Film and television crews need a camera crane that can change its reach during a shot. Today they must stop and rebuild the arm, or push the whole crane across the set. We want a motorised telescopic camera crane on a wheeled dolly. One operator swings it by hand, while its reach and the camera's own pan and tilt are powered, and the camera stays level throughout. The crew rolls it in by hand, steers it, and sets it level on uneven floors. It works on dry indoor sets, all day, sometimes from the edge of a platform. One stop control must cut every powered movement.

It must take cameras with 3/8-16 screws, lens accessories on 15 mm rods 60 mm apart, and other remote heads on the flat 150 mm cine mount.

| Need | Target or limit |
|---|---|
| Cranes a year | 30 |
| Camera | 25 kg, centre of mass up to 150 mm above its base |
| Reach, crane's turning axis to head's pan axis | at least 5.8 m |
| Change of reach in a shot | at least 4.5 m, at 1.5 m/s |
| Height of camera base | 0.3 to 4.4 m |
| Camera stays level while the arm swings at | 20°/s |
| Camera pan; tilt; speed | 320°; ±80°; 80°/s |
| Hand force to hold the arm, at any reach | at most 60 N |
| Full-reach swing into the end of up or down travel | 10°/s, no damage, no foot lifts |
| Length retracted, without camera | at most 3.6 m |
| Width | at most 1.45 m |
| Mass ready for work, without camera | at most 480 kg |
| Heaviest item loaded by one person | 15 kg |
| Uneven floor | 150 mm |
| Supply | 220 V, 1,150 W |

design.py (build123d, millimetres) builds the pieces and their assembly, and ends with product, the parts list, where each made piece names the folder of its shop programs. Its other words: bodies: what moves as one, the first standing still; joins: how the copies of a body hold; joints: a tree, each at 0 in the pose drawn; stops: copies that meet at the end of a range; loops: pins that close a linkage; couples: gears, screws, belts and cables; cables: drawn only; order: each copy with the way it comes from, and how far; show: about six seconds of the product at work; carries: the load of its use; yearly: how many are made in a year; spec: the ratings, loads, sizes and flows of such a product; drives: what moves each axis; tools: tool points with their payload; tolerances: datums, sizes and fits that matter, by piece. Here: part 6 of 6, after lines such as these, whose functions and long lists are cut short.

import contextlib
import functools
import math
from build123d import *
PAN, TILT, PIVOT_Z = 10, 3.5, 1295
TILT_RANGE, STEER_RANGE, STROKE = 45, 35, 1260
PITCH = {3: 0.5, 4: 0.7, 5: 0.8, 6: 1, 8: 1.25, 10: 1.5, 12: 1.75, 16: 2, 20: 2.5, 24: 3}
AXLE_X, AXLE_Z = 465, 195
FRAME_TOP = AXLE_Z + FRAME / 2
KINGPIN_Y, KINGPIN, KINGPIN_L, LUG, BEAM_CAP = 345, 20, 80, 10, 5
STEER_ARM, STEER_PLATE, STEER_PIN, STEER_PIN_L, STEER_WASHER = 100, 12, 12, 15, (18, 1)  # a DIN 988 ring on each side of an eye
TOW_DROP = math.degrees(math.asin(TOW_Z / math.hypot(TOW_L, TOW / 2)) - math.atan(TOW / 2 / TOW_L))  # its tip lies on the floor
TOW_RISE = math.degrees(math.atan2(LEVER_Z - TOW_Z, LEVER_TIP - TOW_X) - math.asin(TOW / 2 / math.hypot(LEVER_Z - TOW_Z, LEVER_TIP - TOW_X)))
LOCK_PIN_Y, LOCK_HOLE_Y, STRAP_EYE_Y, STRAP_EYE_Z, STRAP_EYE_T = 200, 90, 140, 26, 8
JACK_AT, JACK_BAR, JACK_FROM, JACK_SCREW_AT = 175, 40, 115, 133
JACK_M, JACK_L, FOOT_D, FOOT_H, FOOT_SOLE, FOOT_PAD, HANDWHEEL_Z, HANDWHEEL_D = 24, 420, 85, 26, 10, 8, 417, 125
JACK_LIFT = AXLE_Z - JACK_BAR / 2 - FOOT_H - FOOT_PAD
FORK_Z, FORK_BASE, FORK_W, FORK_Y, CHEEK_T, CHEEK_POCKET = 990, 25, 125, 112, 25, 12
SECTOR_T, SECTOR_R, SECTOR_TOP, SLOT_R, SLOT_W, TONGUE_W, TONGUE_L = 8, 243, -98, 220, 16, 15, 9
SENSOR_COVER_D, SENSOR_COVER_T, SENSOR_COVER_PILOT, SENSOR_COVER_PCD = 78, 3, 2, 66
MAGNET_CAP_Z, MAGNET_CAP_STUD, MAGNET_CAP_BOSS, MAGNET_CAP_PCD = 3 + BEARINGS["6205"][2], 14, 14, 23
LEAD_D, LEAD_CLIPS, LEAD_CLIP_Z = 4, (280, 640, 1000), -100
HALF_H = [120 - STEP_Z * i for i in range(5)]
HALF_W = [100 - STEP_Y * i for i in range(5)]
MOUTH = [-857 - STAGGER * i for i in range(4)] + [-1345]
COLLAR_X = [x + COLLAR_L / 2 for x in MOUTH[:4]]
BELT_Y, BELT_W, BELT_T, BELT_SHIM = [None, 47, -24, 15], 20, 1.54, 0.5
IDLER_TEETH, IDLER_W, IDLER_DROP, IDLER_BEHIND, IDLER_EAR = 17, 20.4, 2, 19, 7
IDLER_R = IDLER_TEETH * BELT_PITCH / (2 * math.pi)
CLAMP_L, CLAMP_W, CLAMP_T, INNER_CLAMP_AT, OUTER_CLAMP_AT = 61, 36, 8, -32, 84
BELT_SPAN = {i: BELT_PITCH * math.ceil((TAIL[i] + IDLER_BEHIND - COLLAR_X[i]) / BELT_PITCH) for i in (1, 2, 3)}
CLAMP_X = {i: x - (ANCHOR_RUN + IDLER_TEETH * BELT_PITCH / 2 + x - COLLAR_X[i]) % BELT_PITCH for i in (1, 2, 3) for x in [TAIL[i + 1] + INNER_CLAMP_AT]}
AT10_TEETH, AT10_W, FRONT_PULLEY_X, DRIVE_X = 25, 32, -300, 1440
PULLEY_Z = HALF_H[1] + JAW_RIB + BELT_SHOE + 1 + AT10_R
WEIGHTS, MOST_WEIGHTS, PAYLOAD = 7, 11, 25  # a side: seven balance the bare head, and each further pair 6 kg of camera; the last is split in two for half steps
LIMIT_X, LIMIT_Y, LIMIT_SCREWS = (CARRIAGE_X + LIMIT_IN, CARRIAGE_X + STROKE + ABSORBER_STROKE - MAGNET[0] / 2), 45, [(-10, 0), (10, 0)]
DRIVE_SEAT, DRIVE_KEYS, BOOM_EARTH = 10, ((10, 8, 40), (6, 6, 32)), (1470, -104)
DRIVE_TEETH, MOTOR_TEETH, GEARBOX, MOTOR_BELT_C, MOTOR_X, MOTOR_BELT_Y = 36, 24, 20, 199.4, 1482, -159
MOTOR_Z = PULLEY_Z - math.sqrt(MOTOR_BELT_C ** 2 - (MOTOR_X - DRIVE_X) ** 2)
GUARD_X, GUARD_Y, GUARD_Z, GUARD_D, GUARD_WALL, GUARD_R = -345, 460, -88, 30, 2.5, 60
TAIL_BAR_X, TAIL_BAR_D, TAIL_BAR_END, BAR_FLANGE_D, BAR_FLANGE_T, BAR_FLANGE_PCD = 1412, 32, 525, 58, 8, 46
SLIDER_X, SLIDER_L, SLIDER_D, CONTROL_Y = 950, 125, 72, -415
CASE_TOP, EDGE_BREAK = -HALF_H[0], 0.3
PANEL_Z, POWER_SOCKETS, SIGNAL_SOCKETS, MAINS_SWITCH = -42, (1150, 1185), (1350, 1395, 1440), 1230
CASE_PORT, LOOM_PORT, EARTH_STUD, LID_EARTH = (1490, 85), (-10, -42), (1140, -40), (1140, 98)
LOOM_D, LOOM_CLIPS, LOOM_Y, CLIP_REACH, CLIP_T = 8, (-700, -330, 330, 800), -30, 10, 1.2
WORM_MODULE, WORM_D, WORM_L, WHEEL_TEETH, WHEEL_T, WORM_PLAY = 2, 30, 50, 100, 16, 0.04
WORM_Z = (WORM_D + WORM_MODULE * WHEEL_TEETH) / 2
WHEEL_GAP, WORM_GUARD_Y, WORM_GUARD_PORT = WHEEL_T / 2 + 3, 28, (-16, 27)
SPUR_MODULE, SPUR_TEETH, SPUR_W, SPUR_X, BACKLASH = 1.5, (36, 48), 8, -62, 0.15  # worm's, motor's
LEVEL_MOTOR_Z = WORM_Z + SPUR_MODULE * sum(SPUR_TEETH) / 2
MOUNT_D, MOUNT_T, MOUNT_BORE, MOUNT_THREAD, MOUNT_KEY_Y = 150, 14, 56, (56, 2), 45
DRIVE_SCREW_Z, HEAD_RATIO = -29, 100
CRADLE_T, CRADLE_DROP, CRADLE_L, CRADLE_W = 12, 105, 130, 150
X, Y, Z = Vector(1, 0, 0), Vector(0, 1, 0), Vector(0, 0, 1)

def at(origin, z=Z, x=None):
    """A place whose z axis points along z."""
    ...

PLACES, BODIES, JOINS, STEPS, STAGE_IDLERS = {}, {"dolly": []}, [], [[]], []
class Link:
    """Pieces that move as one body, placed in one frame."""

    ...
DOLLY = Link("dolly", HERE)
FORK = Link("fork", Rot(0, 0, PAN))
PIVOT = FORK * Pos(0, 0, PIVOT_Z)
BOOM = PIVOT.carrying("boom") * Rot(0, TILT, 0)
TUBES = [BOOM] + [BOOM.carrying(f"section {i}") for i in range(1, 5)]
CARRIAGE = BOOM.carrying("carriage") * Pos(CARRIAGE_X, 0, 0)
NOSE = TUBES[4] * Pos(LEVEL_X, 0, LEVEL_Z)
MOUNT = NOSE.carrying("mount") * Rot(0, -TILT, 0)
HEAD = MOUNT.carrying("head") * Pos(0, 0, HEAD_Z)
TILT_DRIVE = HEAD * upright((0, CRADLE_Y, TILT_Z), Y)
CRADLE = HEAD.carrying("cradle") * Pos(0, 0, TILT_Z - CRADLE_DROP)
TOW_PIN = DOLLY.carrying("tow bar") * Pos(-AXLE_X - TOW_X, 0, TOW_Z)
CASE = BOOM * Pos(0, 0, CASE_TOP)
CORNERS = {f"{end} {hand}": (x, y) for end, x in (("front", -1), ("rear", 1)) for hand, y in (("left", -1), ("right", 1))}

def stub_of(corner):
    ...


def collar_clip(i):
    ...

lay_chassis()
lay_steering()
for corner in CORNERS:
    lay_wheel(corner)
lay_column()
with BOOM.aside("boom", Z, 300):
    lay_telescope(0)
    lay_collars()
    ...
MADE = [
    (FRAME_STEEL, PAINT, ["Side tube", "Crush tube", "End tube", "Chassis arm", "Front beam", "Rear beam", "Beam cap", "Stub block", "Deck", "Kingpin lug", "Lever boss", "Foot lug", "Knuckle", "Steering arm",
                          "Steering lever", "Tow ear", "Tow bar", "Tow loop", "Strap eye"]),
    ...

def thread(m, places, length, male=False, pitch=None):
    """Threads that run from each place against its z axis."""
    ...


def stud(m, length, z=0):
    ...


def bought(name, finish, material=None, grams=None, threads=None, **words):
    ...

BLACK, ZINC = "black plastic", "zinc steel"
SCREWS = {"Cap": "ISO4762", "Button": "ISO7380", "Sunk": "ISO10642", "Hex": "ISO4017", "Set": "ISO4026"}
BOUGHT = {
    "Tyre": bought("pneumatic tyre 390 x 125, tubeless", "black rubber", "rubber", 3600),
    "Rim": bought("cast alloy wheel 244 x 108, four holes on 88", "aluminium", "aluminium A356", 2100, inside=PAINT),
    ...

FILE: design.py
for name in PLACES:
    kind, size = name.split()[0], name.split()[-1]
    if kind in SCREWS and " screw M" in name:
        BOUGHT[name] = bought(f"{SCREWS[kind]} {size}", ZINC if kind in ("Button", "Hex") else "blackened steel")
    elif name.startswith(("Lock nut", "Thin nut")):
        BOUGHT[name] = bought(f"{'ISO10511' if kind == 'Lock' else 'ISO4035'} {size}", "blackened steel" if size in ("M12", "M24") and kind == "Thin" else ZINC)
    elif kind in ("Dowel", "Bearing"):
        BOUGHT[name] = bought(f"ISO2338 {size}" if kind == "Dowel" else f"BEARING {name.split()[1]}", "steel")

PIECES = {name: {"folder": name.lower().replace(" ", "_"), "material": material, "finish": finish} for material, finish, names in MADE for name in names} | BOUGHT
PIECES["Jack nut"]["threads"] = thread(JACK_M, [at((0, JACK_BAR / 2, JACK_AT), Y)], JACK_BAR)
PIECES["Tilt knob"]["threads"] = stud(10, 22, 22 - (CHEEK_T - CHEEK_POCKET + FORK_Y - HALF_W[0] + 10))
PIECES["Magnet cap"]["threads"] = stud(8, MAGNET_CAP_STUD - 2, -2)
PIECES["Clamp nut"]["threads"] = thread(10, [Pos(0, 0, SECTOR_T - 1)], SECTOR_T + 9)
PIECES["Isolator top"]["threads"] = thread(MOUNT_THREAD[0], [Pos(0, 0, MOUNT_T + 26)], 27, True, MOUNT_THREAD[1])
PIECES["Mount nut"]["threads"] = thread(MOUNT_THREAD[0], [Pos(0, 0, 20)], 20, False, MOUNT_THREAD[1])


def joint(name, kind, on, link, axis, limits=None, **words):
    """The joint on which link's body moves, through the origin of link's frame."""
    return {"name": name, "type": kind, "on": on, "moves": link.body, "at": link.point(0, 0, 0), "axis": link.way(axis), **({"range": limits} if limits else {}), **words}


def spinner(body, on, link, axis=Z):
    return joint(body, "hinge", on, link.carrying(body), axis)


def steering_at(body, x, y):
    return Link(body, Pos(-AXLE_X - x, y, AXLE_Z))


STEER, SWING, JACK_TURNS = [-STEER_RANGE, STEER_RANGE], [TILT - TILT_RANGE, TILT + TILT_RANGE], 360 / PITCH[JACK_M]
JOINTS = [
    joint("steering", "hinge", "dolly", steering_at("steering lever", 0, 0), Z, STEER, holds_by="hand"),
    joint("left knuckle", "hinge", "dolly", steering_at("left knuckle", 0, -KINGPIN_Y), Z),
    joint("right knuckle", "hinge", "dolly", steering_at("right knuckle", 0, KINGPIN_Y), Z),
    joint("track rod", "hinge", "steering lever", steering_at("track rod", STEER_ARM, 0), Z),
    joint("tow bar", "hinge", "steering lever", TOW_PIN, Y, [0, TOW_DROP + TOW_RISE], holds_by="hand"),
    *(spinner(f"{corner} wheel", stub_of(corner).body, stub_of(corner)) for corner in CORNERS),
    # a jack's range is listed from the floor up; screwed further down it lifts the dolly, by as much as 190
    *(joint(f"{corner} jack", "screw", stub_of(corner).body, stub_of(corner).carrying(f"{corner} jack") * Pos(0, 0, JACK_AT), Y, [0, JACK_LIFT * JACK_TURNS], pitch=PITCH[JACK_M]) for corner in CORNERS),
    joint("pan", "hinge", "dolly", FORK, Z, holds_by=["Brake collar-1", "Pan hub-1"]),
    joint("tilt", "hinge", "fork", BOOM, Y, [-TILT_RANGE - TILT, TILT_RANGE - TILT], holds_by=["Brake washer-1", "Tilt sector-1"]),
    joint("telescope", "slide", "boom", TUBES[1], -X, [0, STROKE]),
    *(joint(f"stage {i}", "slide", TUBES[i - 1].body, TUBES[i], -X, [0, STROKE]) for i in (2, 3, 4)),
    *(spinner(body, centre.body, centre, Y) for body, centre in STAGE_IDLERS),
    joint("carriage", "slide", "boom", CARRIAGE, X, [0, STROKE]),
    spinner("drive shaft", "boom", BOOM * Pos(DRIVE_X, 0, PULLEY_Z), Y),
    spinner("idler pulley", "boom", BOOM * Pos(FRONT_PULLEY_X, 0, PULLEY_Z), Y),
    spinner("servo shaft", "boom", BOOM * Pos(MOTOR_X, 0, MOTOR_Z), Y),
    joint("level", "hinge", "section 4", MOUNT, Y, SWING),
    spinner("worm", "section 4", NOSE * Pos(0, 0, WORM_Z), X),
    spinner("level motor shaft", "section 4", NOSE * Pos(0, 0, LEVEL_MOTOR_Z), X),
    joint("head pan", "hinge", "mount", HEAD, Z, [-180, 180]),
    spinner("head pan rotor", "head", HEAD),
    joint("head tilt", "hinge", "head", TILT_DRIVE.carrying("cradle"), Z, [-90, 90]),
    spinner("head tilt rotor", "head", TILT_DRIVE),
]
PULLEY_TURN = 360 / (10 * AT10_TEETH)  # degrees of the main pulleys to a millimetre of belt
COUPLES = [
    {"follows": "drive shaft", "drive": "telescope", "ratio": PULLEY_TURN, "between": ["Belt pulley-1", "Section jaw-1"], "belt": "Main belt-1"},
    {"follows": "idler pulley", "drive": "drive shaft", "between": ["Idler pulley-1", "Belt pulley-1"], "belt": "Main belt-1"},
    {"follows": "servo shaft", "drive": "drive shaft", "between": ["Motor pulley-1", "Large pulley-1"], "belt": "Motor belt-1"},
    {"follows": "carriage", "drive": "drive shaft", "ratio": 1 / PULLEY_TURN, "between": ["Carriage jaw-1", "Belt pulley-1"], "belt": "Main belt-1"},
    *({"follows": f"stage {i}", "drive": "telescope" if i == 2 else f"stage {i - 1}", "ratio": 1, "cable": True} for i in (2, 3, 4)),
    {"follows": "worm", "drive": "level", "ratio": -WHEEL_TEETH, "between": ["Worm-1", "Worm wheel-1"]},
    {"follows": "level motor shaft", "drive": "worm", "ratio": -SPUR_TEETH[0] / SPUR_TEETH[1], "between": ["Motor gear-1", "Worm gear-1"]},
    {"follows": "head pan rotor", "drive": "head pan", "ratio": HEAD_RATIO, "between": ["Wave generator-1", "Flexspline-1"], "unit": True},
    {"follows": "head tilt rotor", "drive": "head tilt", "ratio": -HEAD_RATIO, "between": ["Wave generator-2", "Flexspline-2"], "unit": True},
]


def cable(d, *runs, finish="black rubber"):
    """Each run is a link and points in its frame; the cable passes them in a smooth curve."""
    spots = [(link.body, Vector(link.point(*p))) for link, *points in runs for p in points]
    toward = lambda a, b: (spots[b][1] - spots[a][1]) * (spots[b][1] - spots[a][1]).length if 0 <= a < b < len(spots) else Vector()
    return {"d": d, "finish": finish, "through": [[body, list(p), list((toward(k - 1, k) + toward(k, k + 1)).normalized())] for k, (body, p) in enumerate(spots)]}


def half_turn(x, z, r, y, way):
    """Points round a pulley from its top to its bottom, on the side way."""
    return [(x + way * r * math.sin(k * math.pi / 4), y, z + r * math.cos(k * math.pi / 4)) for k in range(5)]


def stage_cords(i):
    """The steel cords of a stage belt: from the outer tube's anchor round each idler to the inner section's clamp."""
    y, z, r = BELT_Y[i], HALF_H[i] - IDLER_DROP, IDLER_R
    return [cable(1, (TUBES[i - 1], (MOUTH[i - 1] + OUTER_CLAMP_AT, y, z + r)), (TUBES[i], *half_turn(x, z, r, y, way)), (TUBES[i + 1], (CLAMP_X[i], y, z - r)), finish="steel")
            for x, way in ((COLLAR_X[i], -1), (COLLAR_X[i] + BELT_SPAN[i], 1))]


def loom_coil():
    """Parked, the loom's spare 6 m hang in a coil."""
    return [(TUBES[min(4, turn)], *[(-1163 + (104 + 3 * turn) * math.sin(a), -96 - 8 * (turn + a / 2 / math.pi), -2 - (1 - math.cos(a)) * (104 + 5 * turn)) for a in (k * math.pi / 3 for k in range(6))]) for turn in range(6)]


def webbing(*runs):
    """A 50 wide parking strap, which comes off for work."""
    return [cable(8, *[(link, *[tuple(Vector(p) + across * 10 * k) for p, across in points]) for link, *points in runs], finish="#f0703c fabric") for k in range(-2, 3)]


def parking_straps():
    """The front one goes over the main tube; the rear one holds the lower hoop, and its spare length hangs over the guard rail."""
    eye, slope = lambda x, y: (x * AXLE_X, y * (STRAP_EYE_Y + STRAP_EYE_T), FRAME_TOP + STRAP_EYE_Z), Vector(-0.55, 0, 0.83)
    over = [(-106, -150), (-106, -110), (-106, 110), (-92, 128), (-36, 136), (36, 136), (92, 128), (106, 110), (106, -110), (106, -150)]
    front = webbing((DOLLY, (eye(-1, -1), X / 4), ((-AXLE_X - 4, -162, 330), X)), (BOOM, *[((-548, y, z), X) for y, z in over]), (DOLLY, ((-AXLE_X - 4, 156, 330), X), (eye(-1, 1), X / 4)))
    start = (DOLLY, (eye(1, -1), slope / 4), ((AXLE_X + 70, -156, 300), slope))
    rear = webbing(start, (BOOM, ((TAIL_BAR_X - 60, -275, -365), slope), ((TAIL_BAR_X - 4, -262, -318), slope / 2)))
    spare = webbing(start, (FORK, ((860, -320, 520), X)), (BOOM, *[((1040, -GUARD_Y + y, GUARD_Z + z), X) for y, z in ((21, -70), (20, 4), (0, 20), (-20, 4), (-21, -70))]), (FORK, ((990, -450, 290), X)))
    return front + rear + spare


# Electrics
#   220 V, 10 A: the white mains lead, inlet and breaker switch; from there the control supply and the contactor (12 A), and behind the contactor the amplifier and the outlet.
#   Earth: from the inlet to the stud in the case, and from there by wires of their own to the lid and the boom.
#   24 V, 6.5 A from the control supply: main board, contactor coil, the servo's brake, monitor. 5 V from the main board's regulator: hand control.
#   24 V, 13 A from the head supply, which is plugged into the outlet: by the loom 6 A for the head and 7 A for levelling.
#   Telescope servo (4 A, limited to 4.9 A): amplifier, by the power lead with the brake's pair; its encoder has a lead of its own. The main board commands the amplifier and switches the brake.
#   Limit switches, both normally closed, and the hand control: inputs of the main board, each by its own lead. Unplugged, the hand control reads 0 V, below its rocker's range, which stops the telescope.
#   Travel: the amplifier passes the encoder's two channels on to the main board, which brakes to a stop at each end. While a limit switch is open it allows only 40 mm/s toward that end;
#   the switch's edge also sets the count, and until it has done so after switching on, that speed holds everywhere.
#   Stop button: in series with the contactor's coil and the brake, so that it cuts all four drives and the brake closes.
#   Levelling motor (12 A peak) with encoder, and the inclination sensor: the driver in the nose. Head motors (12 A peak) with encoders: the two drivers in the pan arm. All three hear the main board by RS-485 in the loom.
#   Tilt sensor: 5 V, ground and its signal by its own lead to the main board, which sends the boom's angle to the levelling driver. The motor follows that angle;
#   the inclination sensor only trims the zero, slowly and while the boom stands still. Unplugged, the tilt sensor reads 0 V, below its range, and the levelling holds.
EARTH = "#4a9a3a plastic"
LEAD_LIFT = LEAD_D / 2 + CLIP_T
CABLES = [
    *(cord for i in (1, 2, 3) for cord in stage_cords(i)),
    *parking_straps(),
    cable(9, (CASE, (1150, -196, -42), (1152, -240, -46), (1240, -360, -60), (1320, -390, -110)), (FORK, (1330, -390, 880), (1335, -390, 300)),
          (DOLLY, (1300, -420, 40), (1180, -595, 5), (1030, -650, 5), (1090, -740, 5), (1320, -727, 5), (1275, -670, 5), (1190, -690, 16), (1230, -520, 16), (1326, -474, 5), (1385, -657, 5), (1460, -790, 5)), finish="white plastic"),
    cable(6, (CASE, (1150, -95, -42), (1156, -72, -56), (1190, -66, -66), (1224, -72, -56), (1230, -95, -42))),
    cable(3, (CASE, (1146, -95, -36), (1132, -66, -38), (1128, 60, -40), (1140, 118, -40)), finish=EARTH),
    cable(3, (CASE, (1144, 118, -42), (1156, 100, -46), (1160, 86, -62), (1148, 92, -74), (*LID_EARTH, -79)), finish=EARTH),
    cable(3, (CASE, (1144, 118, -38), (1170, 108, -16), (1440, 104, -14), (1474, 92, -14), (1478, 86, 2), (1474, 104, 14), (BOOM_EARTH[0], 122, BOOM_EARTH[1] - CASE_TOP)), finish=EARTH),
    cable(6, (CASE, (1235, -95, -47), (1256, -76, -66), (1440, -78, -70), (1482, -72, -62), (1488, -72, -40))),
    cable(5, (CASE, (1235, -95, -37), (1262, -70, -54), (1400, 20, -58), (1450, 36, -46), (1456, 36, -20))),
    cable(6, (CASE, (1488, -18, -40), (1484, -10, -64), (1440, 20, -72), (1300, 64, -74), (1270, 64, -57))),
    cable(5, (CASE, (1506, -18, -40), (1504, -12, -62), (1462, -30, -68), (1420, -50, -68), (1220, -54, -72), (1188, -76, -54), (1185, -95, -42))),
    cable(4, (CASE, (1456, 52, -20), (1452, 48, -40), (1436, -24, -44), (1426, -48, -34), (1426, -48, -12))),
    cable(3, (CASE, (1426, -78, -12), (1432, -80, -38), (1480, -90, -52), (1504, -76, -52), (1506, -72, -40))),
    cable(4, (CASE, (1324, -52, -12), (1320, -48, -44), (1290, 20, -60), (1230, 58, -68), (1210, 64, -57))),
    *(cable(4, (CASE, (x, -107, -42), (x, -96, -40), (end, -90, -28), (end, -90, -12))) for x, end in zip(SIGNAL_SOCKETS, (1346, 1384, 1408))),
    cable(8, (CASE, (1244, 64, -57), (1266, 76, -74), (1440, 82, -62), (1482, 78, -20), (1482, 77, 0), (1482, 75, 25))),
    cable(6, (CASE, (1180, 64, -57), (1200, 88, -70), (1450, 96, -60), (1497, 93, -20), (1497, 94, 0), (1498, 102, 27))),
    cable(4, (CASE, (1400, -44, -12), (1410, -30, -50), (1480, 60, -44), (1494, 78, -14), (1494, 78, 4), (1470, 62, 16), (1420, 50, 40), (1420, 0, 150), (1470, -56, 220), (1478, -60, 270), (1493, -60, 280))),
    *(cable(3, (CASE, (x, -44, -12), (x + 14, -20, -42), (1466, 84, -40 + 4 * k), (1484 + 4 * k, 92, -12), (1484 + 4 * k, 92, 4), (1450, 96 - 4 * k, 14), (1408, 80 - 4 * k, 50)),
            (BOOM, (1406, 44 - 6 * k, 100), (1385, 40 - 5 * k, 124), (1300, 40 - 4 * k, 122), *[(end + 80, 36, 122)] * k, (end + 40, LIMIT_Y - 1, 124), (end + 15, LIMIT_Y, 128))) for k, (x, end) in enumerate(zip((1360, 1380), LIMIT_X[::-1]))),
    cable(5, (CASE, (1350, -172, -42), (1350, -205, -52), (1345, -290, -300), (1350, -440, -60), (1310, -490, 10), (1230, -515, 60), (1190, -515, 105), (1180, -484, 112))),
    cable(5, (CASE, (1395, -172, -42), (1392, -205, -54), (1380, -235, -300), (1440, -380, -380), (1500, -420, -200), (1470, -420, 60), (1437, CONTROL_Y, 84))),
    cable(6, (CASE, (1185, -196, -42), (1185, -230, -56), (1140, -200, -150), (1070, -140, -75), (1060, -97, -50)), finish="grey plastic"),
    cable(4, (CASE, (1324, -76, -12), (1316, -74, -40), (1280, -30, -58), (1150, -10, -56), (1128, -10, -43), (1100, -10, -42), (1070, -8, -42), (1060, -21, -42))),

    cable(8, (CASE, (962, -30, -30), (900, -30, -14), *[(x + u, LOOM_Y, -LOOM_D / 2 - CLIP_T) for x in LOOM_CLIPS[::-1] for u in (20, -20)], (-745, -55, -40), (-775, -110, -48)),
          (BOOM * collar_clip(0), *[(u, CLIP_REACH, LOOM_D / 2 + CLIP_T) for u in (20, -20)]), (CASE, (-940, -128, -30), (-1080, -112, 40), (-1200, -92, 85)), *loom_coil(),
          (TUBES[4], (-1163, -150, 0), (-1090, -150, -120), (-1110, -150, -340), (-1190, -130, -560), (-1185, -120, -720), (-1214, -110, -808), (-1245, -110, -570), (-1320, -100, -250)),
          (NOSE, (30, -58, 130), (30, -51.2, 172), (30, -51.2, 196), (33, -60, 218), (36, -46, 224), (36, -30, 224), (34, 10, 226), (28, 30, 226))),
    cable(LEAD_D, (PIVOT, *[(x, FORK_Y + CHEEK_T + SENSOR_COVER_T + LEAD_LIFT, z) for x, z in ((CLIP_REACH, -13), (CLIP_REACH, -42), (CLIP_REACH, -70), (35, -145), (100, -190))]),
          (BOOM, *[(x, HALF_W[0] + LEAD_LIFT, LEAD_CLIP_Z - CLIP_REACH) for x in (LEAD_CLIPS[0] - 35, LEAD_CLIPS[0] - 10, LEAD_CLIPS[-1] + 10, LEAD_CLIPS[-1] + 30)]),
          (CASE, (1055, 100, -10), (1072, 60, -38), (1090, 4, -42), (1108, -4, -42), (1128, -4, -43), (1150, -4, -56), (1280, -22, -58), (1338, -70, -44), (1358, -90, -28), (1358, -92, -12))),
    cable(5, (NOSE, (28, 32, 214), (50, 26, 214), (74, 12, 214), (85, 4, 199))),
    cable(3, (NOSE, (-12, 26, 208), (-12, 30, 170), (*WORM_GUARD_PORT, 100), (*WORM_GUARD_PORT, 74)), (MOUNT, (-22, 26, 60), (-12, 26, 48), (0, 24, 30))),
    cable(7, (NOSE, (24, 24, 234), (40, 6, 230), (44, -30, 224), (44, -46, 224), (47, -60, 218), (50, -51.2, 196), (50, -51.2, 172), (70, -80, 60), (100, -110, -210)), (MOUNT, (150, -110, -330), (110, -150, -380)), (HEAD, (0, -150, -130), (-68, -90, -42), (-75, -52, -38), (-75, -34, -38), (-80, -18, -30))),
    cable(5, (HEAD, (-70, 18, -30), (-70, 18, -60), (-50, 22, -118), (0, 22, -128), (14.5, 14.5, -108), (14.5, 14.5, -98))),
    cable(5, (HEAD, (-90, -18, -30), (-90, -18, -62), (-150, -70, -80), (-222, -70, -70), (-228, -90, -200), (-150, -170, -280), (-40, -225, -305), (-14.5, -208, -315.5), (-14.5, -196, -315.5))),
]

product = {
    "name": "Telescopic camera crane",
    "yearly": 30,
    "pieces": PIECES,
    "bodies": BODIES,
    "joins": JOINS,
    "joints": JOINTS,
    "stops": [
        {"joint": "steering", "at": STEER_RANGE, "between": ["Knuckle-1", "Beam cap-1"]},
        {"joint": "steering", "at": -STEER_RANGE, "between": ["Knuckle-2", "Beam cap-2"]},
        {"joint": "tow bar", "at": TOW_DROP + TOW_RISE, "between": ["Tow bar-1", "Steering lever-1"]},
        *({"joint": "tilt", "at": end * TILT_RANGE - TILT, "between": ["Main tube-1", f"Tilt buffer-{n}"]} for n, end in enumerate((-1, -1, 1, 1), 1)),
        {"joint": "telescope", "at": 0, "between": ["Stop block-1", "Collar cheek 1-1"]},
        {"joint": "telescope", "at": STROKE, "between": ["Carriage riser-1", "Shock absorber-1"]},
    ],
    "loops": [{"between": ["track rod", f"{hand} knuckle"], "at": steering_at("", STEER_ARM, y).point(0, 0, 0), "axis": [0, 0, 1]} for hand, y in (("left", -KINGPIN_Y), ("right", KINGPIN_Y))],
    "couples": COUPLES,
    # telescope: 2.4 N m x 30 on the main pulley, less a tenth; the amplifier limits the peak to what the belts bear. Level: 5 N m x 75, less the worm's loss. Head: the reducers' rating
    "drives": [
        {"joint": "telescope", "by": ["Servo-1", "Servo shaft-1"], "rated": 1600, "peak": 1950, "speed": 415, "brake": True},
        {"joint": "level", "by": ["Level motor-1", "Level motor shaft-1"], "rated": 158, "peak": 240, "speed": 22},
        {"joint": "head pan", "by": ["Stator-1", "Rotor-1"], "rated": 24, "peak": 54, "speed": 90},
        {"joint": "head tilt", "by": ["Stator-2", "Rotor-2"], "rated": 24, "peak": 54, "speed": 90},
    ],
    "tools": [{"on": "Camera plate-1", "at": CRADLE.point(0, 0, CRADLE_DROP), "payload_kg": PAYLOAD}],  # drawn balanced for the bare head; a camera takes more plates
    "carries": [{"on": ["Camera plate-1"], "newtons": round(9.81 * PAYLOAD)}],
    "cables": CABLES,
    "tolerances": {"together": [["Fork base", "Fork cheek"]]},  # the holes of the fork's pins
    "order": STEPS[0],
    "show": [
        {"move": {"tilt": 14, "level": -14, "telescope": STROKE, "head tilt": -25}, "seconds": 3.1},
        {"move": {"pan": 30, "tilt": 24, "level": -24, "head pan": -80, "head tilt": -45}, "seconds": 1.5},
        {"move": {"pan": 0, "tilt": 0, "level": 0, "telescope": 0, "head pan": 0, "head tilt": 0}, "seconds": 3.1},
    ],
    "spec": {"grams": 369000, "volts": 220, "watts": 1150},
}
